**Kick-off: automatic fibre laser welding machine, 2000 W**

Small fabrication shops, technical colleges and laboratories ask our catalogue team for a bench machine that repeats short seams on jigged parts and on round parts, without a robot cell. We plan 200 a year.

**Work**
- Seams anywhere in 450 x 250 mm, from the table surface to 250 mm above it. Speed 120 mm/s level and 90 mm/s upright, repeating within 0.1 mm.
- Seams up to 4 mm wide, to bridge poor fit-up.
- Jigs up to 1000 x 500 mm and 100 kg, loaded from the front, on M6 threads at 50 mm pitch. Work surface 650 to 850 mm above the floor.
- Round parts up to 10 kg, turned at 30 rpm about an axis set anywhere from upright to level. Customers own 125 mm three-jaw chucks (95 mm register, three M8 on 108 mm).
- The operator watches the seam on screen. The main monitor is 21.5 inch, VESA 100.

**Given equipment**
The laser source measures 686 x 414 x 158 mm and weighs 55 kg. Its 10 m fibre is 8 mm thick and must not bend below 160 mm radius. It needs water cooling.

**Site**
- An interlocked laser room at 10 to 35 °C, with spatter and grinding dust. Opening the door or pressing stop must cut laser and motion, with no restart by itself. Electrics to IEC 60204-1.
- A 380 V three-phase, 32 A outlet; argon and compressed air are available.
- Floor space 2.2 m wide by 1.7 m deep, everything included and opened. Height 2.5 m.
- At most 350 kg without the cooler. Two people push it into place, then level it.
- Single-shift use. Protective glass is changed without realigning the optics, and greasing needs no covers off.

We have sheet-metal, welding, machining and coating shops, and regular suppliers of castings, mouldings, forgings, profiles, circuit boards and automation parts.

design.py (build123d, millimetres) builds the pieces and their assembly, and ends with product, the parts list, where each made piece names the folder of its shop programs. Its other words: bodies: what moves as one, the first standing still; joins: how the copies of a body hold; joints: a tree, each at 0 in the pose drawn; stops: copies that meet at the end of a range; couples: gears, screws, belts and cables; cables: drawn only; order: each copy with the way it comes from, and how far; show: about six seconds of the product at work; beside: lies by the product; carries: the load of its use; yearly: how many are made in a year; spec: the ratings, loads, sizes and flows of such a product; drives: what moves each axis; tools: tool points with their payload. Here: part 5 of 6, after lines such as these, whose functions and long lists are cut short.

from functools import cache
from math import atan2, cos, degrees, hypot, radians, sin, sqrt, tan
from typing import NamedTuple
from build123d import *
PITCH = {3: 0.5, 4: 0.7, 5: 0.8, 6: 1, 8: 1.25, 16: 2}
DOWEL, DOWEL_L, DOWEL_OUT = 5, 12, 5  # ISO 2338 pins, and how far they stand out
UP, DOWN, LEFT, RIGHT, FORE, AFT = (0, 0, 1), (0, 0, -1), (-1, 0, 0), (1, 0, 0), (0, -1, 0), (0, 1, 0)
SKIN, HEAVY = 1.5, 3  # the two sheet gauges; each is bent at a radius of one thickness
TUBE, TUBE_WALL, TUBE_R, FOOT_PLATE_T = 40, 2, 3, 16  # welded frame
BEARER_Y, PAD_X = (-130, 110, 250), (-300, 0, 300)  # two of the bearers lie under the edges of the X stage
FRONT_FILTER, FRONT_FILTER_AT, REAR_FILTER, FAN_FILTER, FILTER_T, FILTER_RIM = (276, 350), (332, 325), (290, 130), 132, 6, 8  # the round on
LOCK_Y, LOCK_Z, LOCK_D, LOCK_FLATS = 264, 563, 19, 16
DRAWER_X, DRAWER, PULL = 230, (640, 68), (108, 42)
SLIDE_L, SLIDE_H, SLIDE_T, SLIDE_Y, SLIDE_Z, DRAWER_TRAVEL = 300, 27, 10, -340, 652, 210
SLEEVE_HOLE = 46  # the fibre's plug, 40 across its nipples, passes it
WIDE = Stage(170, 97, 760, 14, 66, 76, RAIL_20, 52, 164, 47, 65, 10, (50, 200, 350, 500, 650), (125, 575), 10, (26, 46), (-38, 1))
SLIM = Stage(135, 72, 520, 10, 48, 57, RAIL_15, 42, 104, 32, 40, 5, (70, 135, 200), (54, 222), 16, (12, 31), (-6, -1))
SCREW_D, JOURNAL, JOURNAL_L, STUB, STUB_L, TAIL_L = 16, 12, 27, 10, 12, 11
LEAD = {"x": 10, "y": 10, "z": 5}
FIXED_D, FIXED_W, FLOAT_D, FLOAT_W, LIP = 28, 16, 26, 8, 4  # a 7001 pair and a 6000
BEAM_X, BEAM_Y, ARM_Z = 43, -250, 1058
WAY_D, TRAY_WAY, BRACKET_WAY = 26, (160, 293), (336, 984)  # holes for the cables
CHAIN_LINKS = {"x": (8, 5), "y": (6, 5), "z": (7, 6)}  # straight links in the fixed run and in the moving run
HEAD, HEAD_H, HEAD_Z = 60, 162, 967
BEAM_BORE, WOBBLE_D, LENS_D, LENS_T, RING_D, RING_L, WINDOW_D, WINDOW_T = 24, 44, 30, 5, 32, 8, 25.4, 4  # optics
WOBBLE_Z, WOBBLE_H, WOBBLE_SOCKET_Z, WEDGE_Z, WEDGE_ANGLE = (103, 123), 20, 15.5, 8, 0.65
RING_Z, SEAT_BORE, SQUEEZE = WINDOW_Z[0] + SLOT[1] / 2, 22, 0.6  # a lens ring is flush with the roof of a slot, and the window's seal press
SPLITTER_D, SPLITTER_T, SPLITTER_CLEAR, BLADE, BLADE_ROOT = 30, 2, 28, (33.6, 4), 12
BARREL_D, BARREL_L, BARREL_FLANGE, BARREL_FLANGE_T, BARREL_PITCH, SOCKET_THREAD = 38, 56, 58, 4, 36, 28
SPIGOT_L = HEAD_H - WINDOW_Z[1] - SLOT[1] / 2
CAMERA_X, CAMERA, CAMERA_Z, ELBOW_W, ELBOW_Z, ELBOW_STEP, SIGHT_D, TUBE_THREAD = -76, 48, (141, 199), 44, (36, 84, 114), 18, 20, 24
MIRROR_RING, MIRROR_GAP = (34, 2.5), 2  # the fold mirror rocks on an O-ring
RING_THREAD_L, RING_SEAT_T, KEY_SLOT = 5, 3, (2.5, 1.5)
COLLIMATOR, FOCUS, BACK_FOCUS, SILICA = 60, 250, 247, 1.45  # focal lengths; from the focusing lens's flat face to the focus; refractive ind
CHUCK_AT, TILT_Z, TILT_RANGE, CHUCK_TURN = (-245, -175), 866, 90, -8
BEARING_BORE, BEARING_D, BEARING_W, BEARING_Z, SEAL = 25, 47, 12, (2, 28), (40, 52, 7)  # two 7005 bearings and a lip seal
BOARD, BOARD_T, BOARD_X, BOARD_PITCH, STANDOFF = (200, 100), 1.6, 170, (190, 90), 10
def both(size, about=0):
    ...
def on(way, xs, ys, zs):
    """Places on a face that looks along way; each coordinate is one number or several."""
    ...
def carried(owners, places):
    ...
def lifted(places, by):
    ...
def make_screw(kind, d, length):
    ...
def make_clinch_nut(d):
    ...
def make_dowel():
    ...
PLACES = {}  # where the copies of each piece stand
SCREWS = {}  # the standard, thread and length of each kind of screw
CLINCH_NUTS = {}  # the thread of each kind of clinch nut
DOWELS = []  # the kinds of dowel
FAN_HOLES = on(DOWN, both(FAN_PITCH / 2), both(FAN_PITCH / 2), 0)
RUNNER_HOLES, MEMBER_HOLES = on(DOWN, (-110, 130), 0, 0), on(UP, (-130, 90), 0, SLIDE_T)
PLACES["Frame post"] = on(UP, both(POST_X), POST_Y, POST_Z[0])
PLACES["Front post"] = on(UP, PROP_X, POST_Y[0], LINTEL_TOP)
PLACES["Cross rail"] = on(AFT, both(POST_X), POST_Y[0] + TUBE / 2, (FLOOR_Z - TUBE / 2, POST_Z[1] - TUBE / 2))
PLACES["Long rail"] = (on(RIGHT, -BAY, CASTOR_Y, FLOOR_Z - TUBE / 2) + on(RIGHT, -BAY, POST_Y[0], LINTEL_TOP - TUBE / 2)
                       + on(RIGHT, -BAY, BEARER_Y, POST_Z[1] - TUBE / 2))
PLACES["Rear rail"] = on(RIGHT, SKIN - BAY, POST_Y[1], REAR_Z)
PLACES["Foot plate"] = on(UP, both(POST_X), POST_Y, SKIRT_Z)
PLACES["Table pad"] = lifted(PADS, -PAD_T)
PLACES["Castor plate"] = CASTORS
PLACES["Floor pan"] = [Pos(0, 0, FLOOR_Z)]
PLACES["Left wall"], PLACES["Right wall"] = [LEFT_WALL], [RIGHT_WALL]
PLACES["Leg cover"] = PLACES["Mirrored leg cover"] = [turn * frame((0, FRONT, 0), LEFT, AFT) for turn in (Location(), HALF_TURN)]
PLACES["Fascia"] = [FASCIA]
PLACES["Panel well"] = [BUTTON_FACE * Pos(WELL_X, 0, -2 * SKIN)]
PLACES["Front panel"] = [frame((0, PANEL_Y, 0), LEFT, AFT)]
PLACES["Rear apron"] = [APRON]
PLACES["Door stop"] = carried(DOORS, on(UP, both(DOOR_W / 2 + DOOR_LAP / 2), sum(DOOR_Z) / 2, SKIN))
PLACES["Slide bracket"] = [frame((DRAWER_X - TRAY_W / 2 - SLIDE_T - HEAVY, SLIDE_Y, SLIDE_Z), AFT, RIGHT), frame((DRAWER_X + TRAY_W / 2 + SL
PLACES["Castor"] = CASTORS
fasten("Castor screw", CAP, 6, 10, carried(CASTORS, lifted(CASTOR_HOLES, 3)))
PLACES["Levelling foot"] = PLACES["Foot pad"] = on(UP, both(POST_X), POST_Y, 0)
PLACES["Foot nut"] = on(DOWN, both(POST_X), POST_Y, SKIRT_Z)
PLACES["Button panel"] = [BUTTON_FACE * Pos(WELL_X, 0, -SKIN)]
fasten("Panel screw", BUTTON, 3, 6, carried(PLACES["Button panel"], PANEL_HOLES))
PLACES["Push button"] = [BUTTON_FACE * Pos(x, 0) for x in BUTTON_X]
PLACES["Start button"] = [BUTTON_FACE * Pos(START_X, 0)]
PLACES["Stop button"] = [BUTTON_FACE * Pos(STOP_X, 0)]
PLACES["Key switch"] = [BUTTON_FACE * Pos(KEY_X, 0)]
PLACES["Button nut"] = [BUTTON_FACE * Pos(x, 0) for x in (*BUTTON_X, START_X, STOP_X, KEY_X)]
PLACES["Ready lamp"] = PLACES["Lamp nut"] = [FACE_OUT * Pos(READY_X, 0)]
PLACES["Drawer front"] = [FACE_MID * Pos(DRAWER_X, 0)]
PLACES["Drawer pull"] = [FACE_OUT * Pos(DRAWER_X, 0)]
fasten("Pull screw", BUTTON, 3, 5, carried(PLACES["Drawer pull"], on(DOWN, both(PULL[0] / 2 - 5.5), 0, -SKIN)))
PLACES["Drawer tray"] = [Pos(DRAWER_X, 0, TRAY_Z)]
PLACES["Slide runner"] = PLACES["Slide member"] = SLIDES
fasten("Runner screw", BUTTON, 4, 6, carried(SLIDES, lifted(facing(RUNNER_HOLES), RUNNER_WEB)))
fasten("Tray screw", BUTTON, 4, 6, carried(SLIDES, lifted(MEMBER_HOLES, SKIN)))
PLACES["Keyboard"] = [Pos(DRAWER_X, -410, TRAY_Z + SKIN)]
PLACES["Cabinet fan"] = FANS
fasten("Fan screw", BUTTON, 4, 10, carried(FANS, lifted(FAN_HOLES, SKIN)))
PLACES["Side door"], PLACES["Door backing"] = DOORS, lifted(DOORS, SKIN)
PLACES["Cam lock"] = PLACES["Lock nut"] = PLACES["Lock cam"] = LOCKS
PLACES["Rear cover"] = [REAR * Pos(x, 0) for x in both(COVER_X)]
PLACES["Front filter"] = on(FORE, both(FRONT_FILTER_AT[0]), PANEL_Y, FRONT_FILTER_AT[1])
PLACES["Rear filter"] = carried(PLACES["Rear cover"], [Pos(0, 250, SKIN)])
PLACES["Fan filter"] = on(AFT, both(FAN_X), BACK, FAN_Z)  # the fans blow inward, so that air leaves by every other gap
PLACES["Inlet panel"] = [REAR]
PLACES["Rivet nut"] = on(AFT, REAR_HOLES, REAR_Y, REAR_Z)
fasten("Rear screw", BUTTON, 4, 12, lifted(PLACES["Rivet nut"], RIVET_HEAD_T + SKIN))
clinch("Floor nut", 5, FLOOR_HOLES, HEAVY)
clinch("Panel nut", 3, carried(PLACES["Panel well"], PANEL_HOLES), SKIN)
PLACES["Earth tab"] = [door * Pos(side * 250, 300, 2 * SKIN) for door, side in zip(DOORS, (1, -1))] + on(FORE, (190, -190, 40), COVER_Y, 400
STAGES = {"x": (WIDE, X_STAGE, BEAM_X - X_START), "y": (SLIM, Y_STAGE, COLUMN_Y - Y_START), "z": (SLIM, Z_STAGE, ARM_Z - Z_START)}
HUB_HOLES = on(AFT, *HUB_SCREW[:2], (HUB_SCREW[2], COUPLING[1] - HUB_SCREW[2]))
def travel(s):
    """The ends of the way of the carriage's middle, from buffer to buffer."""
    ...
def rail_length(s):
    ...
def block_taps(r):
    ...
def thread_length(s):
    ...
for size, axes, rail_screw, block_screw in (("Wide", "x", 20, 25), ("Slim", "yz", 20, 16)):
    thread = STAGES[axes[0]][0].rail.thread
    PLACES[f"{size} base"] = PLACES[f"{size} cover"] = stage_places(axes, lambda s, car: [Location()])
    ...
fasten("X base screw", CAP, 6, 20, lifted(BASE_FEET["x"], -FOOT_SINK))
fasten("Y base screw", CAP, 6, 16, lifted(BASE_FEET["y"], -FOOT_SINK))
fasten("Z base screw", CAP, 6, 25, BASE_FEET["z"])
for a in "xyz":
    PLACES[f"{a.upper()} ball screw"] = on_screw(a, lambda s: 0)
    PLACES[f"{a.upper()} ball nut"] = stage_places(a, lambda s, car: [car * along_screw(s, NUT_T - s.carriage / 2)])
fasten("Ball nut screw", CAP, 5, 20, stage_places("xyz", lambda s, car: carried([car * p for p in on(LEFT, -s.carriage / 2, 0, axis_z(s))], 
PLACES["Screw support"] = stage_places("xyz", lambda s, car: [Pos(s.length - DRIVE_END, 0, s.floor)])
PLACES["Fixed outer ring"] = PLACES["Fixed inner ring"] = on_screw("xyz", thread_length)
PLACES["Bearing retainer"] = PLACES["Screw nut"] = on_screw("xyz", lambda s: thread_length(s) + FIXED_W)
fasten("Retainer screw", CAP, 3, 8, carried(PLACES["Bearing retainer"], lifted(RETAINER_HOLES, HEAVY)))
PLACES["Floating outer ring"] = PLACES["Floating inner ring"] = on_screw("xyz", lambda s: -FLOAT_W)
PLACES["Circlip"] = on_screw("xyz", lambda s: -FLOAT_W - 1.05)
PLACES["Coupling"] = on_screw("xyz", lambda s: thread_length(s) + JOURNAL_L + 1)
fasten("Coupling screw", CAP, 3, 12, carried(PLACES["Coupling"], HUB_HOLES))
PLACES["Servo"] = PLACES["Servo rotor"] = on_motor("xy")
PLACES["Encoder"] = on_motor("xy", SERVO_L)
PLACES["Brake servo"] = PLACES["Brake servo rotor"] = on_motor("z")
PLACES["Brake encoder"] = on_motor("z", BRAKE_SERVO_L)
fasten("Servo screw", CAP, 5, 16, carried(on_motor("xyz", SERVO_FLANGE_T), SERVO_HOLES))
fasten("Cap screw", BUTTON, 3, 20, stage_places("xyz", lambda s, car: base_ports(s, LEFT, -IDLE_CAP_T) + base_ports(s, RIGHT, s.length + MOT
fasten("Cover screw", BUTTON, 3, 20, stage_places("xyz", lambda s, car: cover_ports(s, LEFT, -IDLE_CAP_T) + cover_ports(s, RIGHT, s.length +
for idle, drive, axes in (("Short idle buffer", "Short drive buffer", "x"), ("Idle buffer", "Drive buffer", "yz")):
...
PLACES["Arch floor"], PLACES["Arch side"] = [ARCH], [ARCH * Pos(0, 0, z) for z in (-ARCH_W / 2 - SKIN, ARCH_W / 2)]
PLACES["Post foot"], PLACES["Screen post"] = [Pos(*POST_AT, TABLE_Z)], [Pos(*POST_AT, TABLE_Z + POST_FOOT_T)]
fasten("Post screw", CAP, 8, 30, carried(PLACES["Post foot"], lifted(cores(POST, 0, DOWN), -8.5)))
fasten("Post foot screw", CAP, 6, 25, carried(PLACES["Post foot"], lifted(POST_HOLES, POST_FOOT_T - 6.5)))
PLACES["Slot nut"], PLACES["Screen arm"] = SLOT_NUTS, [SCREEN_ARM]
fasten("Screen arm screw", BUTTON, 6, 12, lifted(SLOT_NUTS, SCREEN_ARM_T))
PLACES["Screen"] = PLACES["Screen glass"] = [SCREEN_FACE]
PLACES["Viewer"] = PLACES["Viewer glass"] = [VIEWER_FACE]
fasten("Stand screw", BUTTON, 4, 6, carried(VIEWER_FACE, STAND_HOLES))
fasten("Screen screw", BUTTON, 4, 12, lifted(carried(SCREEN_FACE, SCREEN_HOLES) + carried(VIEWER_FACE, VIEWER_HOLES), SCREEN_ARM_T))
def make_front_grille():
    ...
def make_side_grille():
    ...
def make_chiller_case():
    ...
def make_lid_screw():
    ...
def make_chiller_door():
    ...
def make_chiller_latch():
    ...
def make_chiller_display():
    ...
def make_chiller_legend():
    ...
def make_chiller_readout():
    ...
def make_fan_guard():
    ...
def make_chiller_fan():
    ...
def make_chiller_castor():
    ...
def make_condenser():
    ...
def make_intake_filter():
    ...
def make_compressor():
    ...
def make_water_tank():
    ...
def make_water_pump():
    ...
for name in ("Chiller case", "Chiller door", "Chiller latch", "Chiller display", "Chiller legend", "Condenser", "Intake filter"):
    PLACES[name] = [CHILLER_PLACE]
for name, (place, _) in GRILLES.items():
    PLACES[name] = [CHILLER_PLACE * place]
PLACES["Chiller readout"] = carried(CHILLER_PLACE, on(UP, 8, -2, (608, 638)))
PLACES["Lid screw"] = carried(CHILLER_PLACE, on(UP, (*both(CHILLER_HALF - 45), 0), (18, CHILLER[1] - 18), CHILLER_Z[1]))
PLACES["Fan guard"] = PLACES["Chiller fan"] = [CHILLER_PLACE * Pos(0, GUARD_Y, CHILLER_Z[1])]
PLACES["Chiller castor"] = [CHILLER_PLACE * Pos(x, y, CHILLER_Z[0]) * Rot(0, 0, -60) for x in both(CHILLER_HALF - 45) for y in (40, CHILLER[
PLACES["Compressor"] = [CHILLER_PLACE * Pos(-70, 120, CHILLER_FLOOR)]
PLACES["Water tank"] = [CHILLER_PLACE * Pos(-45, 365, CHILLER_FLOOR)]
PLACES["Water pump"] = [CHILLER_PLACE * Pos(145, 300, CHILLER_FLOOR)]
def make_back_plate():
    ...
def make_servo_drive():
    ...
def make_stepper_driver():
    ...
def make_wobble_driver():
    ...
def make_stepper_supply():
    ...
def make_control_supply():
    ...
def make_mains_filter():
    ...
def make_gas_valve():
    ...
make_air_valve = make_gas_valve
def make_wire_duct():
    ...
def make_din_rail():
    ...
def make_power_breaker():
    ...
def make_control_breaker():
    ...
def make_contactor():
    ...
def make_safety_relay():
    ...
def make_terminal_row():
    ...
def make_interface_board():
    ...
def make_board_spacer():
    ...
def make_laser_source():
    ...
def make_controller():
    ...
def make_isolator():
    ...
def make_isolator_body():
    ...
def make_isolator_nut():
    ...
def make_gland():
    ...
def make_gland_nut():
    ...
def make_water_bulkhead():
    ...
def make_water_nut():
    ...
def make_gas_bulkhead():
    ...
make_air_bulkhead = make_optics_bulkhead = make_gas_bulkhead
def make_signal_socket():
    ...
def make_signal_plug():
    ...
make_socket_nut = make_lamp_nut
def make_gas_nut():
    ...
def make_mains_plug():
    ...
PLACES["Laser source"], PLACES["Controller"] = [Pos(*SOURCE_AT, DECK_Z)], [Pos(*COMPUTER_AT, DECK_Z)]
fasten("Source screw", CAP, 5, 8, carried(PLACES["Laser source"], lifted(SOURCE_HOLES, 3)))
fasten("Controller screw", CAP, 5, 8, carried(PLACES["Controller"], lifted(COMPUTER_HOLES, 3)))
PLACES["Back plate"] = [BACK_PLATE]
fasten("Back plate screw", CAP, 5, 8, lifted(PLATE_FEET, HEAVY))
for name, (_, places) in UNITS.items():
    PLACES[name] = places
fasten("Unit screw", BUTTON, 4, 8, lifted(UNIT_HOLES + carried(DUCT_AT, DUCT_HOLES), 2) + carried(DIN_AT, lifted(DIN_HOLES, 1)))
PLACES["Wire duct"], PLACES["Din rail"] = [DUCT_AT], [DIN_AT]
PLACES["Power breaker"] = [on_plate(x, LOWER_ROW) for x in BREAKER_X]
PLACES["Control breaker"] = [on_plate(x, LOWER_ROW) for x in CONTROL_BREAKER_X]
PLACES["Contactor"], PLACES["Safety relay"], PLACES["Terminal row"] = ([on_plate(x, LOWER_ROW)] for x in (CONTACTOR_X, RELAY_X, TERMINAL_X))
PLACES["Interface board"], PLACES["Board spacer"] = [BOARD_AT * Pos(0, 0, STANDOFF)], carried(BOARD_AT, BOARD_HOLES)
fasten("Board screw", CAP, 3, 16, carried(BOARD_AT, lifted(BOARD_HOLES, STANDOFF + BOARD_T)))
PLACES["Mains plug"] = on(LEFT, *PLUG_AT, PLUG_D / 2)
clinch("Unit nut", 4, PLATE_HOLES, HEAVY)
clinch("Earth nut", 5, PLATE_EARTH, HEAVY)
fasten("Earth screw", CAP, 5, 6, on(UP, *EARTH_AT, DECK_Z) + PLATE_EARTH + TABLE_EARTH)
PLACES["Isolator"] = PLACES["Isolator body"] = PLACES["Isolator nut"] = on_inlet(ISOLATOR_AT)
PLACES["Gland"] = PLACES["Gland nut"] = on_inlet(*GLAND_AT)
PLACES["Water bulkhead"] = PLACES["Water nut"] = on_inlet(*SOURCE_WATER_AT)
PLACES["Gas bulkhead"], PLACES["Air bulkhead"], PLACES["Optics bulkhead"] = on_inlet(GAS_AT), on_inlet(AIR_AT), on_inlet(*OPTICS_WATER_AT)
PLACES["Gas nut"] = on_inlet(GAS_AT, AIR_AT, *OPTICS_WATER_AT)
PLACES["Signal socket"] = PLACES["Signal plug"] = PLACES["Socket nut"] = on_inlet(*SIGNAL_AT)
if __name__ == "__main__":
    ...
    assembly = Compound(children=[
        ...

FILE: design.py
        PLACES["Column foot"][0] * make_column_foot(),  # Column foot-1
        PLACES["Column"][0] * make_column(),  # Column-1
        PLACES["Gusset"][0] * make_gusset(),  # Gusset-1
        *[at * make_screw(*SCREWS["Saddle screw"]) for at in PLACES["Saddle screw"]],  # Saddle screw
        *[at * make_screw(*SCREWS["Column foot screw"]) for at in PLACES["Column foot screw"]],  # Column foot screw
        *[at * make_screw(*SCREWS["Column screw"]) for at in PLACES["Column screw"]],  # Column screw
        *[at * make_screw(*SCREWS["Gusset screw"]) for at in PLACES["Gusset screw"]],  # Gusset screw
        *[at * make_dowel() for at in PLACES["Column dowel"]],  # Column dowel
        PLACES["Chain tray"][0] * make_chain_tray(),  # Chain tray-1
        PLACES["Column bracket"][0] * make_column_bracket(),  # Column bracket-1
        PLACES["Arm bracket"][0] * make_arm_bracket(),  # Arm bracket-1
        *[at * make_way_grommet() for at in PLACES["Way grommet"]],  # Way grommet
        *[at * make_screw(*SCREWS["Chain tray screw"]) for at in PLACES["Chain tray screw"]],  # Chain tray screw
        *[at * make_screw(*SCREWS["Column bracket screw"]) for at in PLACES["Column bracket screw"]],  # Column bracket screw
        *[at * make_screw(*SCREWS["Arm bracket screw"]) for at in PLACES["Arm bracket screw"]],  # Arm bracket screw
        PLACES["X chain"][0] * make_x_chain(),  # X chain-1
        PLACES["X chain end"][0] * make_x_chain_end(),  # X chain end-1
        PLACES["Y chain"][0] * make_y_chain(),  # Y chain-1
        PLACES["Y chain end"][0] * make_y_chain_end(),  # Y chain end-1
        PLACES["Z chain"][0] * make_z_chain(),  # Z chain-1
        PLACES["Z chain end"][0] * make_z_chain_end(),  # Z chain end-1
        *[at * make_clinch_nut(4) for at in PLACES["Chain nut"]],  # Chain nut
        *[at * make_screw(*SCREWS["Chain screw"]) for at in PLACES["Chain screw"]],  # Chain screw
        PLACES["Arm plate"][0] * make_arm_plate(),  # Arm plate-1
        PLACES["Arm"][0] * make_arm(),  # Arm-1
        *[at * make_screw(*SCREWS["Arm plate screw"]) for at in PLACES["Arm plate screw"]],  # Arm plate screw
        *[at * make_screw(*SCREWS["Arm root screw"]) for at in PLACES["Arm root screw"]],  # Arm root screw
        *[at * make_screw(*SCREWS["Arm tip screw"]) for at in PLACES["Arm tip screw"]],  # Arm tip screw
        PLACES["Head plate"][0] * make_head_plate(),  # Head plate-1
        PLACES["Head flange"][0] * make_head_flange(),  # Head flange-1
        PLACES["Head body"][0] * make_head_body(),  # Head body-1
        PLACES["Camera elbow"][0] * make_camera_elbow(),  # Camera elbow-1
        PLACES["Air knife"][0] * make_air_knife(),  # Air knife-1
        PLACES["Gas shoulder"][0] * make_gas_shoulder(),  # Gas shoulder-1
        PLACES["Gas links"][0] * make_gas_links(),  # Gas links-1
        PLACES["Gas wrist"][0] * make_gas_wrist(),  # Gas wrist-1
        PLACES["Gooseneck lamp"][0] * make_gooseneck_lamp(),  # Gooseneck lamp-1
        *[at * make_screw(*SCREWS["Head body screw"]) for at in PLACES["Head body screw"]],  # Head body screw
        *[at * make_screw(*SCREWS["Head flange screw"]) for at in PLACES["Head flange screw"]],  # Head flange screw
        *[at * make_dowel() for at in PLACES["Head dowel"]],  # Head dowel
        PLACES["Thumb screw"][0] * make_thumb_screw(),  # Thumb screw-1
        *[at * make_screw(*SCREWS["Lamp screw"]) for at in PLACES["Lamp screw"]],  # Lamp screw
        *[at * make_optic_drawer() for at in PLACES["Optic drawer"]],  # Optic drawer
        PLACES["Splitter holder"][0] * make_splitter_holder(),  # Splitter holder-1
        *[at * make_screw(*SCREWS["Drawer screw"]) for at in PLACES["Drawer screw"]],  # Drawer screw
        *[at * make_window_seal() for at in PLACES["Window seal"]],  # Window seal
        *[at * make_window() for at in PLACES["Window"]],  # Window
        PLACES["Splitter"][0] * make_splitter(),  # Splitter-1
        *[at * make_lens_ring() for at in PLACES["Lens ring"]],  # Lens ring
        PLACES["Focusing lens"][0] * make_focusing_lens(),  # Focusing lens-1
        PLACES["Collimating lens"][0] * make_collimating_lens(),  # Collimating lens-1
        PLACES["Collimator barrel"][0] * make_collimator_barrel(),  # Collimator barrel-1
        *[at * make_screw(*SCREWS["Barrel screw"]) for at in PLACES["Barrel screw"]],  # Barrel screw
        PLACES["Fibre socket"][0] * make_fibre_socket(),  # Fibre socket-1
        PLACES["Dust cap"][0] * make_dust_cap(),  # Dust cap-1

        PLACES["Fibre plug"][0] * make_fibre_plug(),  # Fibre plug-1
        *[at * make_wobble_stator() for at in PLACES["Wobble stator"]],  # Wobble stator
        *[at * make_wobble_rotor() for at in PLACES["Wobble rotor"]],  # Wobble rotor
        *[at * make_wobble_wedge() for at in PLACES["Wobble wedge"]],  # Wobble wedge
        *[at * make_wobble_plug() for at in PLACES["Wobble plug"]],  # Wobble plug
        *[at * make_screw(*SCREWS["Wobble screw"]) for at in PLACES["Wobble screw"]],  # Wobble screw
        *[at * make_screw(*SCREWS["Elbow screw"]) for at in PLACES["Elbow screw"]],  # Elbow screw
        PLACES["Fold mirror"][0] * make_fold_mirror(),  # Fold mirror-1
        PLACES["Mirror ring"][0] * make_mirror_ring(),  # Mirror ring-1
        *[at * make_screw(*SCREWS["Mirror screw"]) for at in PLACES["Mirror screw"]],  # Mirror screw
        PLACES["Camera lens"][0] * make_camera_lens(),  # Camera lens-1
        PLACES["Camera"][0] * make_camera(),  # Camera-1
        *[at * make_screw(*SCREWS["Knife screw"]) for at in PLACES["Knife screw"]],  # Knife screw
        *[at * make_push_fitting() for at in PLACES["Push fitting"]],  # Push fitting
        PLACES["Gas knob"][0] * make_gas_knob(),  # Gas knob-1
        PLACES["Nozzle holder"][0] * make_nozzle_holder(),  # Nozzle holder-1
        PLACES["Gas nozzle"][0] * make_gas_nozzle(),  # Gas nozzle-1
        PLACES["Nozzle screw"][0] * make_screw(*SCREWS["Nozzle screw"]),  # Nozzle screw-1
        PLACES["Pedestal base"][0] * make_pedestal_base(),  # Pedestal base-1
        PLACES["Front cheek"][0] * make_front_cheek(),  # Front cheek-1
        PLACES["Rear cheek"][0] * make_rear_cheek(),  # Rear cheek-1
        *[at * make_screw(*SCREWS["Pedestal screw"]) for at in PLACES["Pedestal screw"]],  # Pedestal screw
        *[at * make_screw(*SCREWS["Cheek screw"]) for at in PLACES["Cheek screw"]],  # Cheek screw
        PLACES["Tilt washer"][0] * make_tilt_washer(),  # Tilt washer-1
        PLACES["Drag spring"][0] * make_drag_spring(),  # Drag spring-1
        PLACES["Tilt screw"][0] * make_screw(*SCREWS["Tilt screw"]),  # Tilt screw-1
        PLACES["Hub screw"][0] * make_screw(*SCREWS["Hub screw"]),  # Hub screw-1
        PLACES["Bearing cap"][0] * make_bearing_cap(),  # Bearing cap-1
        *[at * make_screw(*SCREWS["Bearing cap screw"]) for at in PLACES["Bearing cap screw"]],  # Bearing cap screw
        *[at * make_screw(*SCREWS["Guard screw"]) for at in PLACES["Guard screw"]],  # Guard screw
        PLACES["Spindle housing"][0] * make_spindle_housing(),  # Spindle housing-1
        PLACES["Gearbox"][0] * make_gearbox(),  # Gearbox-1
        PLACES["Gearbox sun"][0] * make_gearbox_sun(),  # Gearbox sun-1
        PLACES["Stepper"][0] * make_stepper(),  # Stepper-1
        PLACES["Stepper rotor"][0] * make_stepper_rotor(),  # Stepper rotor-1
        PLACES["Spindle"][0] * make_spindle(),  # Spindle-1
        PLACES["Chuck"][0] * make_chuck(),  # Chuck-1
        PLACES["Gearbox output"][0] * make_gearbox_output(),  # Gearbox output-1
        *[at * make_spindle_outer_ring() for at in PLACES["Spindle outer ring"]],  # Spindle outer ring
        *[at * make_spindle_inner_ring() for at in PLACES["Spindle inner ring"]],  # Spindle inner ring
        *[at * make_trunnion_cap() for at in PLACES["Trunnion cap"]],  # Trunnion cap
        PLACES["Spindle spacer"][0] * make_spindle_spacer(),  # Spindle spacer-1
        PLACES["Outer spacer"][0] * make_outer_spacer(),  # Outer spacer-1
        PLACES["Spindle nut"][0] * make_spindle_nut(),  # Spindle nut-1
        PLACES["Lip seal"][0] * make_lip_seal(),  # Lip seal-1
        *[at * make_chuck_jaw() for at in PLACES["Chuck jaw"]],  # Chuck jaw
        *[at * make_screw(*SCREWS["Chuck screw"]) for at in PLACES["Chuck screw"]],  # Chuck screw
        *[at * make_screw(*SCREWS["Gearbox screw"]) for at in PLACES["Gearbox screw"]],  # Gearbox screw
        *[at * make_screw(*SCREWS["Stepper screw"]) for at in PLACES["Stepper screw"]],  # Stepper screw
        PLACES["Home sensor"][0] * make_home_sensor(),  # Home sensor-1
        PLACES["Lead connector"][0] * make_lead_connector(),  # Lead connector-1
        PLACES["Table"][0] * make_table(),  # Table-1
        PLACES["Sleeve grommet"][0] * make_sleeve_grommet(),  # Sleeve grommet-1
        PLACES["Loom grommet"][0] * make_loom_grommet(),  # Loom grommet-1
        *[at * make_lead_grommet() for at in PLACES["Lead grommet"]],  # Lead grommet
        *[at * make_screw(*SCREWS["Table screw"]) for at in PLACES["Table screw"]],  # Table screw
        PLACES["Mast foot"][0] * make_mast_foot(),  # Mast foot-1
        *[at * make_screw(*SCREWS["Mast screw"]) for at in PLACES["Mast screw"]],  # Mast screw
        PLACES["Lower mast"][0] * make_lower_mast(),  # Lower mast-1
        PLACES["Middle mast"][0] * make_middle_mast(),  # Middle mast-1
        PLACES["Upper mast"][0] * make_upper_mast(),  # Upper mast-1
        PLACES["Arch floor"][0] * make_arch_floor(),  # Arch floor-1
        *[at * make_arch_side() for at in PLACES["Arch side"]],  # Arch side
        PLACES["Post foot"][0] * make_post_foot(),  # Post foot-1
        PLACES["Screen post"][0] * make_screen_post(),  # Screen post-1
        *[at * make_screw(*SCREWS["Post screw"]) for at in PLACES["Post screw"]],  # Post screw
        *[at * make_screw(*SCREWS["Post foot screw"]) for at in PLACES["Post foot screw"]],  # Post foot screw
        *[at * make_slot_nut() for at in PLACES["Slot nut"]],  # Slot nut
        PLACES["Screen arm"][0] * make_screen_arm(),  # Screen arm-1
        *[at * make_screw(*SCREWS["Screen arm screw"]) for at in PLACES["Screen arm screw"]],  # Screen arm screw
        PLACES["Screen"][0] * make_screen(),  # Screen-1
        PLACES["Screen glass"][0] * make_screen_glass(),  # Screen glass-1
        PLACES["Viewer"][0] * make_viewer(),  # Viewer-1
        PLACES["Viewer glass"][0] * make_viewer_glass(),  # Viewer glass-1
        *[at * make_screw(*SCREWS["Stand screw"]) for at in PLACES["Stand screw"]],  # Stand screw
        *[at * make_screw(*SCREWS["Screen screw"]) for at in PLACES["Screen screw"]],  # Screen screw
        PLACES["Chiller case"][0] * make_chiller_case(),  # Chiller case-1
        PLACES["Chiller door"][0] * make_chiller_door(),  # Chiller door-1
        PLACES["Chiller latch"][0] * make_chiller_latch(),  # Chiller latch-1
        PLACES["Chiller display"][0] * make_chiller_display(),  # Chiller display-1
        PLACES["Chiller legend"][0] * make_chiller_legend(),  # Chiller legend-1
        PLACES["Condenser"][0] * make_condenser(),  # Condenser-1
        PLACES["Intake filter"][0] * make_intake_filter(),  # Intake filter-1
        PLACES["Front grille"][0] * make_front_grille(),  # Front grille-1
        PLACES["Side grille"][0] * make_side_grille(),  # Side grille-1
        *[at * make_chiller_readout() for at in PLACES["Chiller readout"]],  # Chiller readout
        *[at * make_lid_screw() for at in PLACES["Lid screw"]],  # Lid screw
        PLACES["Fan guard"][0] * make_fan_guard(),  # Fan guard-1
        PLACES["Chiller fan"][0] * make_chiller_fan(),  # Chiller fan-1
        *[at * make_chiller_castor() for at in PLACES["Chiller castor"]],  # Chiller castor
        PLACES["Compressor"][0] * make_compressor(),  # Compressor-1
        PLACES["Water tank"][0] * make_water_tank(),  # Water tank-1
        PLACES["Water pump"][0] * make_water_pump(),  # Water pump-1
        PLACES["Laser source"][0] * make_laser_source(),  # Laser source-1
        PLACES["Controller"][0] * make_controller(),  # Controller-1
        *[at * make_screw(*SCREWS["Source screw"]) for at in PLACES["Source screw"]],  # Source screw
        *[at * make_screw(*SCREWS["Controller screw"]) for at in PLACES["Controller screw"]],  # Controller screw
        PLACES["Back plate"][0] * make_back_plate(),  # Back plate-1
        *[at * make_screw(*SCREWS["Back plate screw"]) for at in PLACES["Back plate screw"]],  # Back plate screw
        *[at * make_servo_drive() for at in PLACES["Servo drive"]],  # Servo drive
        PLACES["Stepper driver"][0] * make_stepper_driver(),  # Stepper driver-1
        PLACES["Stepper supply"][0] * make_stepper_supply(),  # Stepper supply-1
        PLACES["Control supply"][0] * make_control_supply(),  # Control supply-1
        PLACES["Mains filter"][0] * make_mains_filter(),  # Mains filter-1
        PLACES["Wobble driver"][0] * make_wobble_driver(),  # Wobble driver-1
        PLACES["Gas valve"][0] * make_gas_valve(),  # Gas valve-1
        PLACES["Air valve"][0] * make_air_valve(),  # Air valve-1
        *[at * make_screw(*SCREWS["Unit screw"]) for at in PLACES["Unit screw"]],  # Unit screw
        PLACES["Wire duct"][0] * make_wire_duct(),  # Wire duct-1
        PLACES["Din rail"][0] * make_din_rail(),  # Din rail-1
        *[at * make_power_breaker() for at in PLACES["Power breaker"]],  # Power breaker
        *[at * make_control_breaker() for at in PLACES["Control breaker"]],  # Control breaker
        PLACES["Contactor"][0] * make_contactor(),  # Contactor-1
        PLACES["Safety relay"][0] * make_safety_relay(),  # Safety relay-1
        PLACES["Terminal row"][0] * make_terminal_row(),  # Terminal row-1
        PLACES["Interface board"][0] * make_interface_board(),  # Interface board-1
        *[at * make_board_spacer() for at in PLACES["Board spacer"]],  # Board spacer
        *[at * make_screw(*SCREWS["Board screw"]) for at in PLACES["Board screw"]],  # Board screw
        PLACES["Mains plug"][0] * make_mains_plug(),  # Mains plug-1
        *[at * make_clinch_nut(4) for at in PLACES["Unit nut"]],  # Unit nut
        PLACES["Earth nut"][0] * make_clinch_nut(5),  # Earth nut-1
        *[at * make_screw(*SCREWS["Earth screw"]) for at in PLACES["Earth screw"]],  # Earth screw
        PLACES["Isolator"][0] * make_isolator(),  # Isolator-1
        PLACES["Isolator body"][0] * make_isolator_body(),  # Isolator body-1
        PLACES["Isolator nut"][0] * make_isolator_nut(),  # Isolator nut-1
        *[at * make_gland() for at in PLACES["Gland"]],  # Gland
        *[at * make_gland_nut() for at in PLACES["Gland nut"]],  # Gland nut
        *[at * make_water_bulkhead() for at in PLACES["Water bulkhead"]],  # Water bulkhead
        *[at * make_water_nut() for at in PLACES["Water nut"]],  # Water nut
        PLACES["Gas bulkhead"][0] * make_gas_bulkhead(),  # Gas bulkhead-1
        PLACES["Air bulkhead"][0] * make_air_bulkhead(),  # Air bulkhead-1
        *[at * make_optics_bulkhead() for at in PLACES["Optics bulkhead"]],  # Optics bulkhead
        *[at * make_gas_nut() for at in PLACES["Gas nut"]],  # Gas nut
        *[at * make_signal_socket() for at in PLACES["Signal socket"]],  # Signal socket
        *[at * make_signal_plug() for at in PLACES["Signal plug"]],  # Signal plug
        *[at * make_socket_nut() for at in PLACES["Socket nut"]],  # Socket nut
    ])


# ================================================================ Pieces
STEEL_SHEET, STEEL, ALLOY, PROFILE = "steel DC01", "mild steel S235", "aluminium 6061-T6", "aluminium 6063-T6"
GREY, GREEN, BLACK = "#4d4f51 paint", "#62cf78 paint", "#1c1d20 paint"
SILVER, DARK, JET, BLUE = "#e4e6e8 anodised", "#3b3e46 anodised", "#1c1d20 anodised", "#2f6fe0 anodised"  # bead blasted before
MADE = {
    (STEEL, GREY): ("Frame post", "Front post", "Cross rail", "Long rail", "Rear rail", "Foot plate", "Table pad", "Castor plate",
                    "Mast foot", "Lower mast", "Middle mast", "Upper mast"),
    (STEEL_SHEET, GREY): ("Floor pan", "Left wall", "Right wall", "Leg cover", "Mirrored leg cover", "Fascia", "Panel well", "Front panel", "Rear apron",
                          "Door stop", "Slide bracket", "Side door", "Rear cover", "Inlet panel", "Arch floor", "Arch side"),
    (STEEL_SHEET, GREEN): ("Button panel", "Drawer front", "Drawer tray", "Door backing"),
    (STEEL, BLACK): ("Screen arm",),
    (STEEL_SHEET, BLACK): ("Column bracket", "Arm bracket"),
    (STEEL_SHEET, "zinc steel"): ("Chain tray", "Sensor flag", "Bearing retainer"),
    ("galvanised steel DX51D", "zinc steel"): ("Back plate",),
    (PROFILE, SILVER): ("Wide base", "Slim base", "Wide cover", "Slim cover"),
    (PROFILE, "aluminium"): ("Arm", "Screen post"),
    (ALLOY, "aluminium"): ("Table", "Screw support", "Collimator barrel"),
    (ALLOY, SILVER): ("Wide carriage", "Slim carriage", "Saddle", "Column foot", "Column", "Gusset", "Arm plate", "Head plate", "Head flange", "Head body",
                      "Camera elbow", "Air knife", "Pedestal base", "Front cheek", "Rear cheek", "Post foot"),
    (ALLOY, DARK): ("Wide idle cap", "Slim idle cap", "Wide motor cap", "Slim motor cap", "Nozzle holder"),
    (ALLOY, JET): ("Spindle housing", "Bearing cap", "Lens ring", "Splitter holder"),
    (ALLOY, BLUE): ("Optic drawer",),
    ("steel C45", "bright steel"): ("Spindle", "Spindle spacer", "Outer spacer"),
    ("copper", "copper"): ("Gas nozzle",),
    ("FR4", "green"): ("Interface board",),
}
PIECES = {name: {"folder": name.lower().replace(" ", "_"), "material": material, "finish": finish} for (material, finish), names in MADE.items() for name in names}
PIECES.update({name: {"bought": f"{kind} M{d}x{length}"} for name, (kind, d, length) in SCREWS.items()})
PIECES.update({name: {"bought": f"ISO2338 {DOWEL}x{DOWEL_L}"} for name in DOWELS})


def threads(places, d, depth, pitch=None, male=False):
    return [{"male": male, "d": d, "pitch": pitch or PITCH[d], "from": list(p.position), "to": list((p * Pos(0, 0, -depth)).position)} for p in places]


def thread(d, pitch, z, male=False):
    return [{"male": male, "d": d, "pitch": pitch, "from": [0, 0, z[0]], "to": [0, 0, z[1]]}]


def buy(unit, material, *parts):
    """A bought unit; each part is (piece, finish, grams) and then its threads."""
    for name, finish, grams, *listed in parts:
        PIECES[name] = {"bought": unit, "material": material, "finish": finish, "grams": grams}
        if listed:
            PIECES[name]["threads"] = sum(listed, [])


def panel_part(name, unit, finish, grams, d, pitch=1):
    buy(unit, "PA6-GF30", (name, finish, grams, thread(d, pitch, (0, -10), True)))


def thin_nut(name, d, pitch=1):
    buy(f"panel nut M{d} x {pitch}", "brass", (name, "nickel", 6, thread(d, pitch, (-SKIN, -SKIN - 4))))


PLASTIC, WHITE = "black plastic", "#f1f3f5 paint"
buy("swivel castor 80 x 26, top plate 72 x 72, 120 kg", "steel", ("Castor", BLACK, 520))
buy("levelling foot M16 x 80, base 100, with pad, 1500 kg", "steel", ("Levelling foot", "chrome", 560, thread(16, 2, (50, 130), True)), ("Foot pad", "#d98a3d plastic", 60))
PIECES["Foot nut"] = {"bought": "ISO4032 M16"}
PIECES.update({name: {"bought": f"CLINCH M{d}"} for name, d in CLINCH_NUTS.items()})
buy("blind rivet nut M4, reduced head, sheet 0.5-3, steel", "zinc steel", ("Rivet nut", "zinc steel", 1.1, thread(4, 0.7, (-5.5, -10))))
buy("weld-on earth tab 6.3 x 0.8", "steel", ("Earth tab", "bright steel", 1))
buy("thick washer DIN 7349 M8, 21 x 4", "steel", ("Tilt washer", "zinc steel", 9))
buy("stack of four disc springs DIN 2093 A 16 in series, 5 high when free", "spring steel", ("Drag spring", "blackened steel", 4))
buy("cam lock 19 x 16 with cranked cam 42", "zinc", ("Cam lock", "chrome", 35, thread(LOCK_D, 1, (0, -16), True)),
    ("Lock nut", "zinc steel", 4, thread(LOCK_D, 1, (-2 * SKIN, -2 * SKIN - 3))), ("Lock cam", "zinc steel", 14))
panel_part("Push button", "push button 22 mm, 1 NO, 24 V", "#e8e8e8 plastic", 35, 22)
panel_part("Start button", "lit push button 22 mm, 1 NO, 24 V", "#19b5a5 plastic", 35, 22)
panel_part("Stop button", "short emergency stop mushroom 22 mm, turn to release, 2 NC, 24 V", "#d8232f plastic", 60, 22)
panel_part("Key switch", "key switch 22 mm, 2 positions, 1 NO", "chrome", 60, 22)
panel_part("Ready lamp", "indicator lamp 16 mm, LED, 24 V", "#0f9c8c plastic", 12, 16)
buy("rotary isolator, 3 poles, 400 V 40 A, single hole fixing", "PA6-GF30 V0", ("Isolator", "#d8232f plastic", 60, thread(22, 1, (0, -10), True)), ("Isolator body", PLASTIC, 140))
panel_part("Gland", "cable gland M25 x 1.5", PLASTIC, 22, 25, 1.5)
buy("bulkhead union M26 x 1.5 for 20 mm hose", "brass", ("Water bulkhead", "brass", 130, thread(26, 1.5, (0, -10), True)))
for name, tube in (("Gas bulkhead", "6 mm argon tube"), ("Air bulkhead", "6 mm air tube"), ("Optics bulkhead", "10 mm water hose to 6 mm tube")):
    buy(f"bulkhead push-in union M14 x 1 for {tube}", "brass", (name, "nickel", 25, thread(14, 1, (0, -10), True)))
buy("panel socket M12, 4 poles, 24 V, thread M16 x 1", "brass", ("Signal socket", "nickel", 18, thread(16, 1, (0, -10), True), thread(12, 1, (10, 1))))
buy("cable plug M12, 4 poles, 24 V", "PA6-GF30", ("Signal plug", PLASTIC, 16, thread(12, 1, (2, 10), True)))
buy("in-line connector pair, 8 poles, 5 A", "PA6-GF30", ("Lead connector", PLASTIC, 40))
for nut in (("Button nut", 22), ("Lamp nut", 16), ("Socket nut", 16), ("Isolator nut", 22), ("Gland nut", 25, 1.5), ("Water nut", 26, 1.5), ("Gas nut", 14)):
    thin_nut(*nut)
buy("recessed pull 108 x 42", "aluminium", ("Drawer pull", SILVER, 70, threads(on(DOWN, both(PULL[0] / 2 - 5.5), 0, 0), 3, 4)))
buy("ball slide 27 x 300, opens 210, 12 kg, with hold-in catch", "steel", ("Slide runner", "zinc steel", 130),
    ("Slide member", "zinc steel", 90, threads(MEMBER_HOLES, 4, 4.8)))
buy("blanking cap for a 36 mm bore", "silicone", ("Trunnion cap", "#e4e6e8 plastic", 2))
buy("USB keyboard 5 V", "ABS", ("Keyboard", PLASTIC, 480))
buy("axial fan 120 x 120 x 25, 24 V 4 W", "PBT-GF30", ("Cabinet fan", PLASTIC, 160, threads(FAN_HOLES, 4, 10)))
for name, size, grams in (("Front filter", "{} x {}".format(*FRONT_FILTER), 250), ("Rear filter", "{} x {}".format(*REAR_FILTER), 110), ("Fan filter", f"{FAN_FILTER} round", 40)):
    buy(f"vent filter {size}, glass-fibre mat behind steel gauze, clips out of its self-adhesive frame", "steel", (name, GREY, grams))
for size, s in (("Wide", WIDE), ("Slim", SLIM)):
    buy(f"profile guide rail {s.rail.w} x {rail_length(s)}", "bearing steel", (f"{size} rail", "ground steel", round(rail_length(s) * (2.21 if s is WIDE else 1.45))))
    buy(f"ball guide block, size {s.rail.w}, preloaded, greased from above", "bearing steel", (f"{size} block", "ground steel", 300 if s is WIDE else 180, threads(block_taps(s.rail), s.rail.thread, s.rail.deep)))
for a, (s, _, _) in STAGES.items():
    end = thread_length(s)
    buy(f"ball screw and nut 16 x {LEAD[a]}, thread {end} long, preloaded, grease hole in the nut's body", "bearing steel",
        (f"{a.upper()} ball screw", "bright steel", round(1.54 * end), thread(JOURNAL, 1, (end + FIXED_W, end + JOURNAL_L), True)), (f"{a.upper()} ball nut", "grey steel", 240))
buy("angular contact bearing pair 7001 DF, 12 x 28 x 16", "bearing steel", ("Fixed outer ring", "ground steel", 30), ("Fixed inner ring", "ground steel", 12))
buy("angular contact bearing 7005, 25 x 47 x 12", "bearing steel", ("Spindle outer ring", "ground steel", 52), ("Spindle inner ring", "ground steel", 26))
PIECES["Floating outer ring"] = PIECES["Floating inner ring"] = {"bought": "BEARING 6000"}
buy("shaft circlip DIN 471 10 x 1", "spring steel", ("Circlip", "blackened steel", 0.4))
PIECES["Circlip"]["flexible"] = True
buy("self-locking bearing nut M12 x 1", "steel", ("Screw nut", "blackened steel", 12, thread(JOURNAL, 1, (0, 10))))

buy("self-locking bearing nut M25 x 1.5", "steel", ("Spindle nut", "blackened steel", 32, thread(BEARING_BORE, 1.5, (0, -8))))
buy("disc coupling 30 x 28 with clamping hubs, bores 10 and 14, 4 N m", "aluminium", ("Coupling", "aluminium", 45, threads(lifted(HUB_HOLES, -4.6), 3, 5.8)))
buy("AC servo motor 400 W 220 V, 60 mm flange, 1.27 N m, 17-bit encoder", "aluminium", ("Servo", SILVER, 850), ("Servo rotor", "bright steel", 260), ("Encoder", PLASTIC, 90))
buy("AC servo motor 400 W 220 V with 24 V brake, 60 mm flange, 1.27 N m, 17-bit encoder", "aluminium",
    ("Brake servo", SILVER, 1200), ("Brake servo rotor", "bright steel", 310), ("Brake encoder", PLASTIC, 90))
for s, names in ((WIDE, ("Short idle buffer", "Short drive buffer")), (SLIM, ("Idle buffer", "Drive buffer"))):
    buy(f"rubber buffer 12 x {s.buffer} with M4 stud", "rubber", *[(name, "black rubber", s.buffer / 4, thread(4, 0.7, (0, -6), True)) for name in names])
buy("flush grease nipple M4, DIN 3405", "steel", ("Grease nipple", "zinc steel", 0.7, thread(4, 0.7, (0, -4), True)))
buy("flush grease nipple M6, DIN 3405", "steel", ("Nut nipple", "zinc steel", 1.5, thread(6, 1, (0, -4), True)))
buy("fork photo sensor 24 V", "PBT-GF30", ("Fork sensor", PLASTIC, 8))
for a in "xyz":
    links = sum(CHAIN_LINKS[a]) + 4
    buy(f"drag chain 66 x 38, radius 60, {links} links, with end brackets, for {a.upper()}", "PA6",
        (f"{a.upper()} chain", "#232427 plastic", 45 * links), (f"{a.upper()} chain end", "#232427 plastic", 12))
buy("protective window 25.4 x 4, fused silica, coated for 1070 nm", "glass", ("Window", "clear", 4.5))
buy(f"dichroic beam splitter {SPLITTER_D} x {SPLITTER_T}, passes 1070 nm, reflects 470 nm", "glass", ("Splitter", "clear", 3))
buy("face seal for a 25.4 window, 25.9 x 22 x 5.1", "silicone", ("Window seal", "white plastic", 0.8))
buy(f"collimating lens 30 mm, f {COLLIMATOR}, fused silica", "glass", ("Collimating lens", "clear", 8))
buy(f"focusing lens 30 mm, f {FOCUS}, fused silica", "glass", ("Focusing lens", "clear", 8))
buy("fold mirror on its plate 40 x 50", "aluminium", ("Fold mirror", SILVER, 22))
PIECES["Mirror ring"] = {"bought": "ORING {}x{}".format(*MIRROR_RING)}
buy("QBH fibre socket with bayonet lock, and the source's water-cooled QBH plug", "stainless steel 304",
    ("Fibre socket", "chrome", 190, thread(SOCKET_THREAD, 1, (0, -8), True)), ("Dust cap", "black rubber", 6), ("Fibre plug", "stainless steel", 260))
buy("hollow shaft brushless motor 48 V 10 W, with encoder", "steel", ("Wobble stator", BLACK, 75, threads(WOBBLE_SOCKET, 6, 4, 0.5)), ("Wobble rotor", "bright steel", 45))
buy("angled miniature plug M6 x 0.5, 8 poles", "brass", ("Wobble plug", "nickel", 6, thread(6, 0.5, (0, -3.5), True)))
# Each wedge shifts the spot 1.3 mm. Both turn together, and the angle between them sets the circle from 0 (opposed) to 5 mm; turning against each other, they draw a line
buy(f"wedge prism 25.4, {WEDGE_ANGLE} degrees, fused silica", "glass", ("Wobble wedge", "clear", 4))
buy("C mount camera lens, f 100", "aluminium", ("Camera lens", "chrome", 90, thread(TUBE_THREAD, 1, (0, -5), True),
                                                 thread(25.4, 0.794, both(2, CAMERA_Z[0] - ELBOW_Z[1] + 2), True)))
buy("CCD camera, 1/4 inch, 24 V 2 W, C mount", "aluminium", ("Camera", BLACK, 160, thread(25.4, 0.794, (0, 5))))
buy("push-in fitting M6 for 6 mm tube, 10 bar", "brass", ("Push fitting", "nickel", 11, thread(6, 1, (0, -5), True)))
buy("thumb screw M5 x 20, red head", "steel", ("Thumb screw", "#d8232f plastic", 6, thread(5, 0.8, (0, -20), True)))
buy("jointed arm 260 long with central clamp, M6 studs", "aluminium", ("Gas shoulder", BLACK, 35, threads(GAS_STUD, 6, 6, male=True)), ("Gas links", "#2349c8 paint", 110),
    ("Gas knob", PLASTIC, 20), ("Gas wrist", BLACK, 40, threads(carried(HOLDER_AT, HOLDER_STUD), 6, 6, male=True)))
buy("gooseneck LED lamp 24 V 3 W", "steel", ("Gooseneck lamp", "#d5d8dc paint", 260))
buy("shaft seal 40 x 52 x 7", "rubber NBR", ("Lip seal", "black rubber", 12))
buy("three-jaw scroll chuck K11-125", "steel", ("Chuck", "bright steel", 4300, threads(CHUCK_HOLES, 8, 16)), ("Chuck jaw", "ground steel", 210))
buy("planetary gearbox 10:1 for NEMA 23, clamping hub 8, keyed shaft 14, 20 N m", "steel", ("Gearbox", BLACK, 550, threads(STEPPER_HOLES, 4, 9)),
    ("Gearbox sun", "bright steel", 80, threads(lifted(SUN_HOLE, -4.6), 3, 5.8)), ("Gearbox output", "bright steel", 150))
buy("NEMA 23 stepper motor 57 x 52, 2.8 A, 1.2 N m", "steel", ("Stepper", BLACK, 540), ("Stepper rotor", "bright steel", 180))
buy("inductive sensor M8 x 1, 24 V", "brass", ("Home sensor", "nickel", 12, thread(8, 1, (0, -23.5), True)))
buy("T-slot nut, slot 8, M6", "steel", ("Slot nut", "zinc steel", 8, thread(6, 1, (-0.5, -7.5))))
buy("LCD monitor 21.5 inch, 230 V 25 W", "ABS", ("Screen", "#22252b plastic", 2400, threads(SCREEN_HOLES, 4, 10)), ("Screen glass", "#101113 plastic", 400))
buy("camera monitor 8 inch, 24 V 8 W", "ABS", ("Viewer", "#22252b plastic", 560, threads(VIEWER_HOLES, 4, 10)), ("Viewer glass", "#101418 plastic", 60))
buy("laser water chiller, two circuits, 380 V 2200 W, with thermostat and flow alarm", "steel",
    ("Chiller case", WHITE, 14500), ("Front grille", WHITE, 500), ("Side grille", WHITE, 1100), ("Chiller door", WHITE, 1400), ("Chiller latch", "chrome", 90),
    ("Chiller display", "#bcd0ea plastic", 150), ("Chiller legend", "#454c63 plastic", 20), ("Chiller readout", PLASTIC, 5), ("Lid screw", "zinc steel", 1), ("Fan guard", BLACK, 1100),
    ("Chiller fan", BLACK, 2800), ("Chiller castor", BLACK, 200), ("Condenser", "#33363a paint", 6000), ("Intake filter", "#85888c plastic", 150),
    ("Compressor", BLACK, 15000), ("Water tank", "black rubber", 4500), ("Water pump", BLACK, 7000))
buy("fibre laser source 2000 W 1070 nm, 380 V 6500 W, water cooled", "aluminium", ("Laser source", "#53629b paint", 55000))
buy("welding controller, fanless industrial computer 230 V 60 W", "aluminium", ("Controller", DARK, 3800))
buy("AC servo drive 400 W, 220 V, 2.8 A rated, 9 A peak", "PC-ABS V0", ("Servo drive", PLASTIC, 900))
buy("stepper driver 48 V 4.2 A", "PC-ABS V0", ("Stepper driver", PLASTIC, 280))
buy("two-axis brushless servo driver 48 V 2 x 1 A", "PC-ABS V0", ("Wobble driver", PLASTIC, 220))
buy("switching power supply 48 V 150 W, 3.3 A, with mounting ears", "aluminium", ("Stepper supply", "aluminium", 480))
buy("switching power supply 24 V 200 W, 8.8 A, with mounting ears", "aluminium", ("Control supply", "aluminium", 660))
buy("mains filter 250 V 16 A", "steel", ("Mains filter", "zinc steel", 400))
buy("solenoid valve 2/2 for shield gas, 24 V 4 W", "brass", ("Gas valve", DARK, 220))
buy("solenoid valve 2/2 for compressed air, orifice 4, 10 bar, 24 V 4 W", "brass", ("Air valve", DARK, 220))
buy("slotted wire duct 30 x 50", "PVC", ("Wire duct", "#8d9094 plastic", 300))
buy("DIN rail 35 x 7.5, 420 long", "steel", ("Din rail", "zinc steel", 140))
buy("circuit breaker, 3 poles, 400 V C20, clips on DIN rail", "PA6-GF30 V0", ("Power breaker", "#eceded plastic", 350))
buy("circuit breaker, 2 poles, 230 V C10, clips on DIN rail", "PA6-GF30 V0", ("Control breaker", "#eceded plastic", 230))
buy("contactor 18 A with mirror contact, coil 24 V, clips on DIN rail", "PA6-GF30 V0", ("Contactor", "#55585c plastic", 380))
buy("safety relay 24 V, two channels, monitored manual reset, 3 NO, clips on DIN rail", "PA6-GF30 V0", ("Safety relay", "#f2c81e plastic", 180))
buy("row of ten terminals with earth, 41 A, clips on DIN rail", "PA6-GF30 V0", ("Terminal row", "#9aa0a8 plastic", 150))
for name, (d, _) in GROMMETS.items():
    buy(f"{'split' if d == SLEEVE_HOLE else 'push-in'} cable grommet for a {d} mm hole", "rubber", (name, "black rubber", d / 6))
buy(f"push-in cable grommet for a {WAY_D} mm hole", "rubber", ("Way grommet", "black rubber", 2))
buy("industrial mains plug, 5 poles, 400 V 32 A", "PA6", ("Mains plug", "#d8232f plastic", 280))
buy(f"spacer sleeve 6 x 3.2 x {STANDOFF}", "PA6", ("Board spacer", "white plastic", 0.2))
PIECES["Foot plate"]["threads"] = thread(16, 2, (0, FOOT_PLATE_T))
PIECES["Spindle"]["threads"] = thread(BEARING_BORE, 1.5, (SPINDLE_END, BEARING_Z[0]), True)
PIECES["Lens ring"]["threads"] = thread(RING_D, 1, (0, RING_THREAD_L), True)
PIECES["Head body"]["threads"] = thread(RING_D, 1, (RING_Z, RING_Z + RING_L - 1))
PIECES["Collimator barrel"]["threads"] = thread(RING_D, 1, (-SPIGOT_L, RING_L - 1 - SPIGOT_L))


# ================================================================ Bodies and joints
def every(*names):
    return [f"{name}-{k + 1}" for name in names for k in range(len(PLACES[name]))]


def share(k, of, *names):
    """The k-th of several equal shares of these pieces' copies."""
    return [copy for name in names for copy in every(name)[k * len(PLACES[name]) // of:(k + 1) * len(PLACES[name]) // of]]


def staged(a, *names):
    """The copies that belong to stage a; * stands for its size, # for its letter."""
    k, found = "xyz".index(a), []
    for name in names:
        if "*" in name:
            found += every(name.replace("*", "Wide")) if a == "x" else share(k - 1, 2, name.replace("*", "Slim"))
        elif "#" in name:
            found += every(name.replace("#", a.upper()))
        elif name in ("Servo", "Servo rotor", "Encoder"):
            found += every("Brake " + name.lower()) if a == "z" else share(k, 2, name)
        elif name in ("Idle buffer", "Drive buffer"):
            found += every("Short " + name.lower()) if a == "x" else share(k - 1, 2, name)
        else:
            found += share(k, 3, name)
    return found


def fixed_part(a):
    return staged(a, "* base", "* cover", "* idle cap", "* motor cap", "* rail", "* rail screw", "* support screw", "# base screw", "Screw support", "Fixed outer ring",
                  "Floating outer ring", "Bearing retainer", "Retainer screw", "Servo", "Encoder", "Servo screw", "Cap screw", "Cover screw", "Idle buffer", "Drive buffer",
                  "Fork sensor", "Sensor screw", "Base dowel", "Stage dowel")


def moving_part(a):
    return staged(a, "* carriage", "* block", "* block screw", "# ball nut", "Ball nut screw", "Sensor flag", "Flag screw", "# chain end", "Wing dowel", "Grease nipple", "Nut nipple")


def turning_part(a):
    return staged(a, "# ball screw", "Fixed inner ring", "Floating inner ring", "Circlip", "Screw nut", "Coupling", "Coupling screw", "Servo rotor")


def chain_screws(a, end):
    return share(2 * "xyz".index(a) + end, 6, "Chain screw")


def pair(a, first, second, how):
    return [*staged(a, first, second), how]


def one_each(names, other, how):
    return [[copy, other, how] for copy in every(*names)]


def matched(first, second, how):
    return [[a, b, how] for a, b in zip(every(first), every(second))]


CHAIN_NUTS = {"Chain tray": every("Chain nut")[:4], "Column bracket": every("Chain nut")[4:8], "Arm bracket": every("Chain nut")[8:]}
SPINDLE_PARTS = ("Spindle", "Spindle inner ring", "Spindle spacer", "Spindle nut", "Chuck", "Chuck jaw", "Chuck screw", "Gearbox output")
WEDGES = ("lower", "upper")
BODIES = {
    "bench": every("Table"),
    "drawer": every("Drawer front", "Drawer tray", "Drawer pull", "Pull screw", "Slide member", "Tray screw", "Keyboard"),
    "x carriage": (moving_part("x") + fixed_part("y") + ["Way grommet-1"] + chain_screws("x", 1) + chain_screws("y", 0) + CHAIN_NUTS["Chain tray"]
                   + every("Saddle", "Saddle screw", "Chain tray", "Chain tray screw", "Y chain")),
    "y carriage": (moving_part("y") + fixed_part("z") + ["Way grommet-2"] + chain_screws("y", 1) + chain_screws("z", 0) + CHAIN_NUTS["Column bracket"]
                   + every("Column foot", "Column", "Gusset", "Column foot screw", "Column screw", "Column dowel", "Gusset screw", "Column bracket", "Column bracket screw", "Z chain")),
    "z carriage": moving_part("z") + chain_screws("z", 1) + CHAIN_NUTS["Arm bracket"] + every(
        "Arm plate", "Arm", "Arm plate screw", "Arm root screw", "Arm tip screw", "Arm bracket", "Arm bracket screw", "Head plate", "Head flange", "Head body",
        "Head body screw", "Head flange screw", "Thumb screw", "Optic drawer", "Drawer screw", "Window", "Splitter", "Window seal", "Lens ring", "Focusing lens",
        "Collimating lens", "Collimator barrel", "Barrel screw", "Fibre socket", "Dust cap", "Fibre plug", "Wobble stator", "Wobble screw", "Camera elbow", "Elbow screw",
        "Fold mirror", "Mirror screw", "Camera lens", "Camera", "Air knife", "Knife screw", "Push fitting", "Gas shoulder", "Gas links", "Gas knob", "Gas wrist",
        "Nozzle holder", "Gas nozzle", "Nozzle screw", "Gooseneck lamp", "Lamp screw", "Head dowel", "Splitter holder", "Wobble plug", "Mirror ring"),
    **{f"{a} screw": turning_part(a) for a in "xyz"},
    **{f"{which} wedge": share(k, 2, "Wobble rotor", "Wobble wedge") for k, which in enumerate(WEDGES)},
    "cradle": every("Spindle housing", "Spindle outer ring", "Lip seal", "Gearbox", "Gearbox screw", "Stepper", "Stepper screw", "Home sensor",
                    "Outer spacer", "Bearing cap", "Bearing cap screw", "Guard screw", "Tilt washer", "Drag spring", "Tilt screw"),
    "spindle": every(*SPINDLE_PARTS),
    "stepper rotor": every("Stepper rotor", "Gearbox sun", "Hub screw"),
}
WAY, CARRIER, SPEED = {"x": RIGHT, "y": AFT, "z": UP}, {"x": "bench", "y": "x carriage", "z": "y carriage"}, {"x": 120, "y": 120, "z": 90}
# Between the limits the focus goes from 3 below the table's top to 305 above it, and with the head in its upper holes to 355
RANGE = {a: [end - at for end in travel(s)] for a, (s, _, at) in STAGES.items()}
# The drives are set to trip at 0.6 N m (340 N on X and Y, 680 N on Z): a crash of the head then bends the Y base with 46 MPa
THRUST = {a: 2 * 3.1416 * 0.9 * 1000 / LEAD[a] for a in "xyz"}  # N for each N m of the servo
JOINTS, COUPLES, DRIVES, STOPS = [], [], [], []
for a in "xyz":
    at = list(PLACES[f"{a.upper()} ball nut"][0].position)
    JOINTS += [{"name": a, "type": "slide", "on": CARRIER[a], "moves": f"{a} carriage", "at": at, "axis": WAY[a], "range": RANGE[a]},
               {"name": f"{a} screw", "type": "hinge", "on": CARRIER[a], "moves": f"{a} screw", "at": at, "axis": WAY[a]}]
    COUPLES.append({"follows": f"{a} screw", "drive": a, "ratio": -360 / LEAD[a], "between": staged(a, "# ball screw", "# ball nut"), "unit": True})
    DRIVES.append({"joint": a, "by": staged(a, "Servo", "Servo rotor"), "rated": round(1.27 * THRUST[a]), "peak": round(3.8 * THRUST[a]), "speed": SPEED[a], "brake": a == "z"})
    STOPS += [{"joint": a, "at": end, "between": staged(a, "* carriage", buffer)} for end, buffer in zip(RANGE[a], ("Idle buffer", "Drive buffer"))]
JOINTS[0]["after"] = {"z": RANGE["z"][1]}  # the head is raised before it crosses the chuck

JOINTS += [
    *[{"name": f"{which} wobble", "type": "hinge", "on": "z carriage", "moves": f"{which} wedge", "at": [BEAM_X, BEAM_Y, HEAD_Z + z], "axis": UP} for which, z in zip(WEDGES, WOBBLE_Z)],
    # The tilt screw presses the housing to the rear cheek with 12 kN (17 N m): 77 N m of friction against 23 with 10 kg in the chuck.
    # Slackened half a turn, it leaves 780 N in the disc springs: 10 N m of drag against the empty cradle's 5.4
    {"name": "tilt", "type": "hinge", "on": "bench", "moves": "cradle", "at": [*CHUCK_AT, TILT_Z], "axis": AFT, "range": [0, TILT_RANGE], "holds_by": ["Rear cheek-1", "Spindle housing-1"]},
    {"name": "rotary", "type": "hinge", "on": "cradle", "moves": "spindle", "at": [*CHUCK_AT, TILT_Z], "axis": UP},
    {"name": "stepper", "type": "hinge", "on": "cradle", "moves": "stepper rotor", "at": [*CHUCK_AT, TILT_Z + STEPPER_Z], "axis": UP},
    {"name": "drawer", "type": "slide", "on": "bench", "moves": "drawer", "at": [DRAWER_X, SLIDE_Y, SLIDE_Z], "axis": FORE, "range": [0, DRAWER_TRAVEL]},
]
COUPLES.append({"follows": "stepper", "drive": "rotary", "ratio": 10, "between": ["Gearbox sun-1", "Gearbox output-1"], "unit": True})
DRIVES += [{"joint": "rotary", "by": ["Stepper-1", "Stepper rotor-1"], "rated": 10, "peak": 11.5, "speed": 180, "brake": False},
           *[{"joint": f"{which} wobble", "by": share(k, 2, "Wobble stator", "Wobble rotor"), "rated": 0.015, "peak": 0.04, "speed": 36000, "brake": False} for k, which in enumerate(WEDGES)]]
STOPS += [{"joint": "tilt", "at": end, "between": ["Tilt screw-1", "Rear cheek-1"]} for end in (0, TILT_RANGE)]


def welds(piece, *others):
    return [[piece, other, "weld"] for other in others]


# MIG fillet welds on the frame, stitch and plug welds on the skins, spot welds on the earth tabs.
# Screws on the stages, the head and the rotary unit, but for the tilt screw and those of the optic drawers and the head's flange, take medium threadlocker
JOINS = [
    *matched("Foot plate", "Frame post", "weld"), *matched("Table pad", "Frame post", "weld"),
    *[w for k in range(4) for w in welds(f"Cross rail-{k + 1}", *share(k // 2, 2, "Frame post"))],
    *welds("Long rail-1", "Cross rail-1", "Cross rail-3", "Castor plate-1", "Castor plate-3", "Floor pan-1"),
    *welds("Long rail-2", "Cross rail-1", "Cross rail-3", "Castor plate-2", "Castor plate-4", "Floor pan-1"),
    *welds("Long rail-3", "Frame post-1", "Frame post-3", "Front post-1", "Fascia-1", "Slide bracket-1", "Slide bracket-2"),
    *welds("Front post-1", every("Table pad")[-1]), *welds("Long rail-4", "Slide bracket-1", "Slide bracket-2"),
    *[w for k, bearer in enumerate(every("Long rail")[3:]) for w in welds(bearer, "Cross rail-2", "Cross rail-4", *every("Table pad")[4:-1][k::len(BEARER_Y)])],
    *welds("Leg cover-1", "Frame post-1", "Left wall-1", "Front panel-1"), *welds("Mirrored leg cover-1", "Frame post-3", "Right wall-1", "Front panel-1"),
    *welds("Leg cover-2", "Frame post-4", "Right wall-1", *every("Rear rail")), *welds("Mirrored leg cover-2", "Frame post-2", "Left wall-1", *every("Rear rail")),
    *welds("Rear apron-1", "Left wall-1", "Right wall-1"), *welds("Fascia-1", "Panel well-1"),
    *welds("Left wall-1", *share(0, 2, "Door stop")), *welds("Right wall-1", *share(1, 2, "Door stop")),
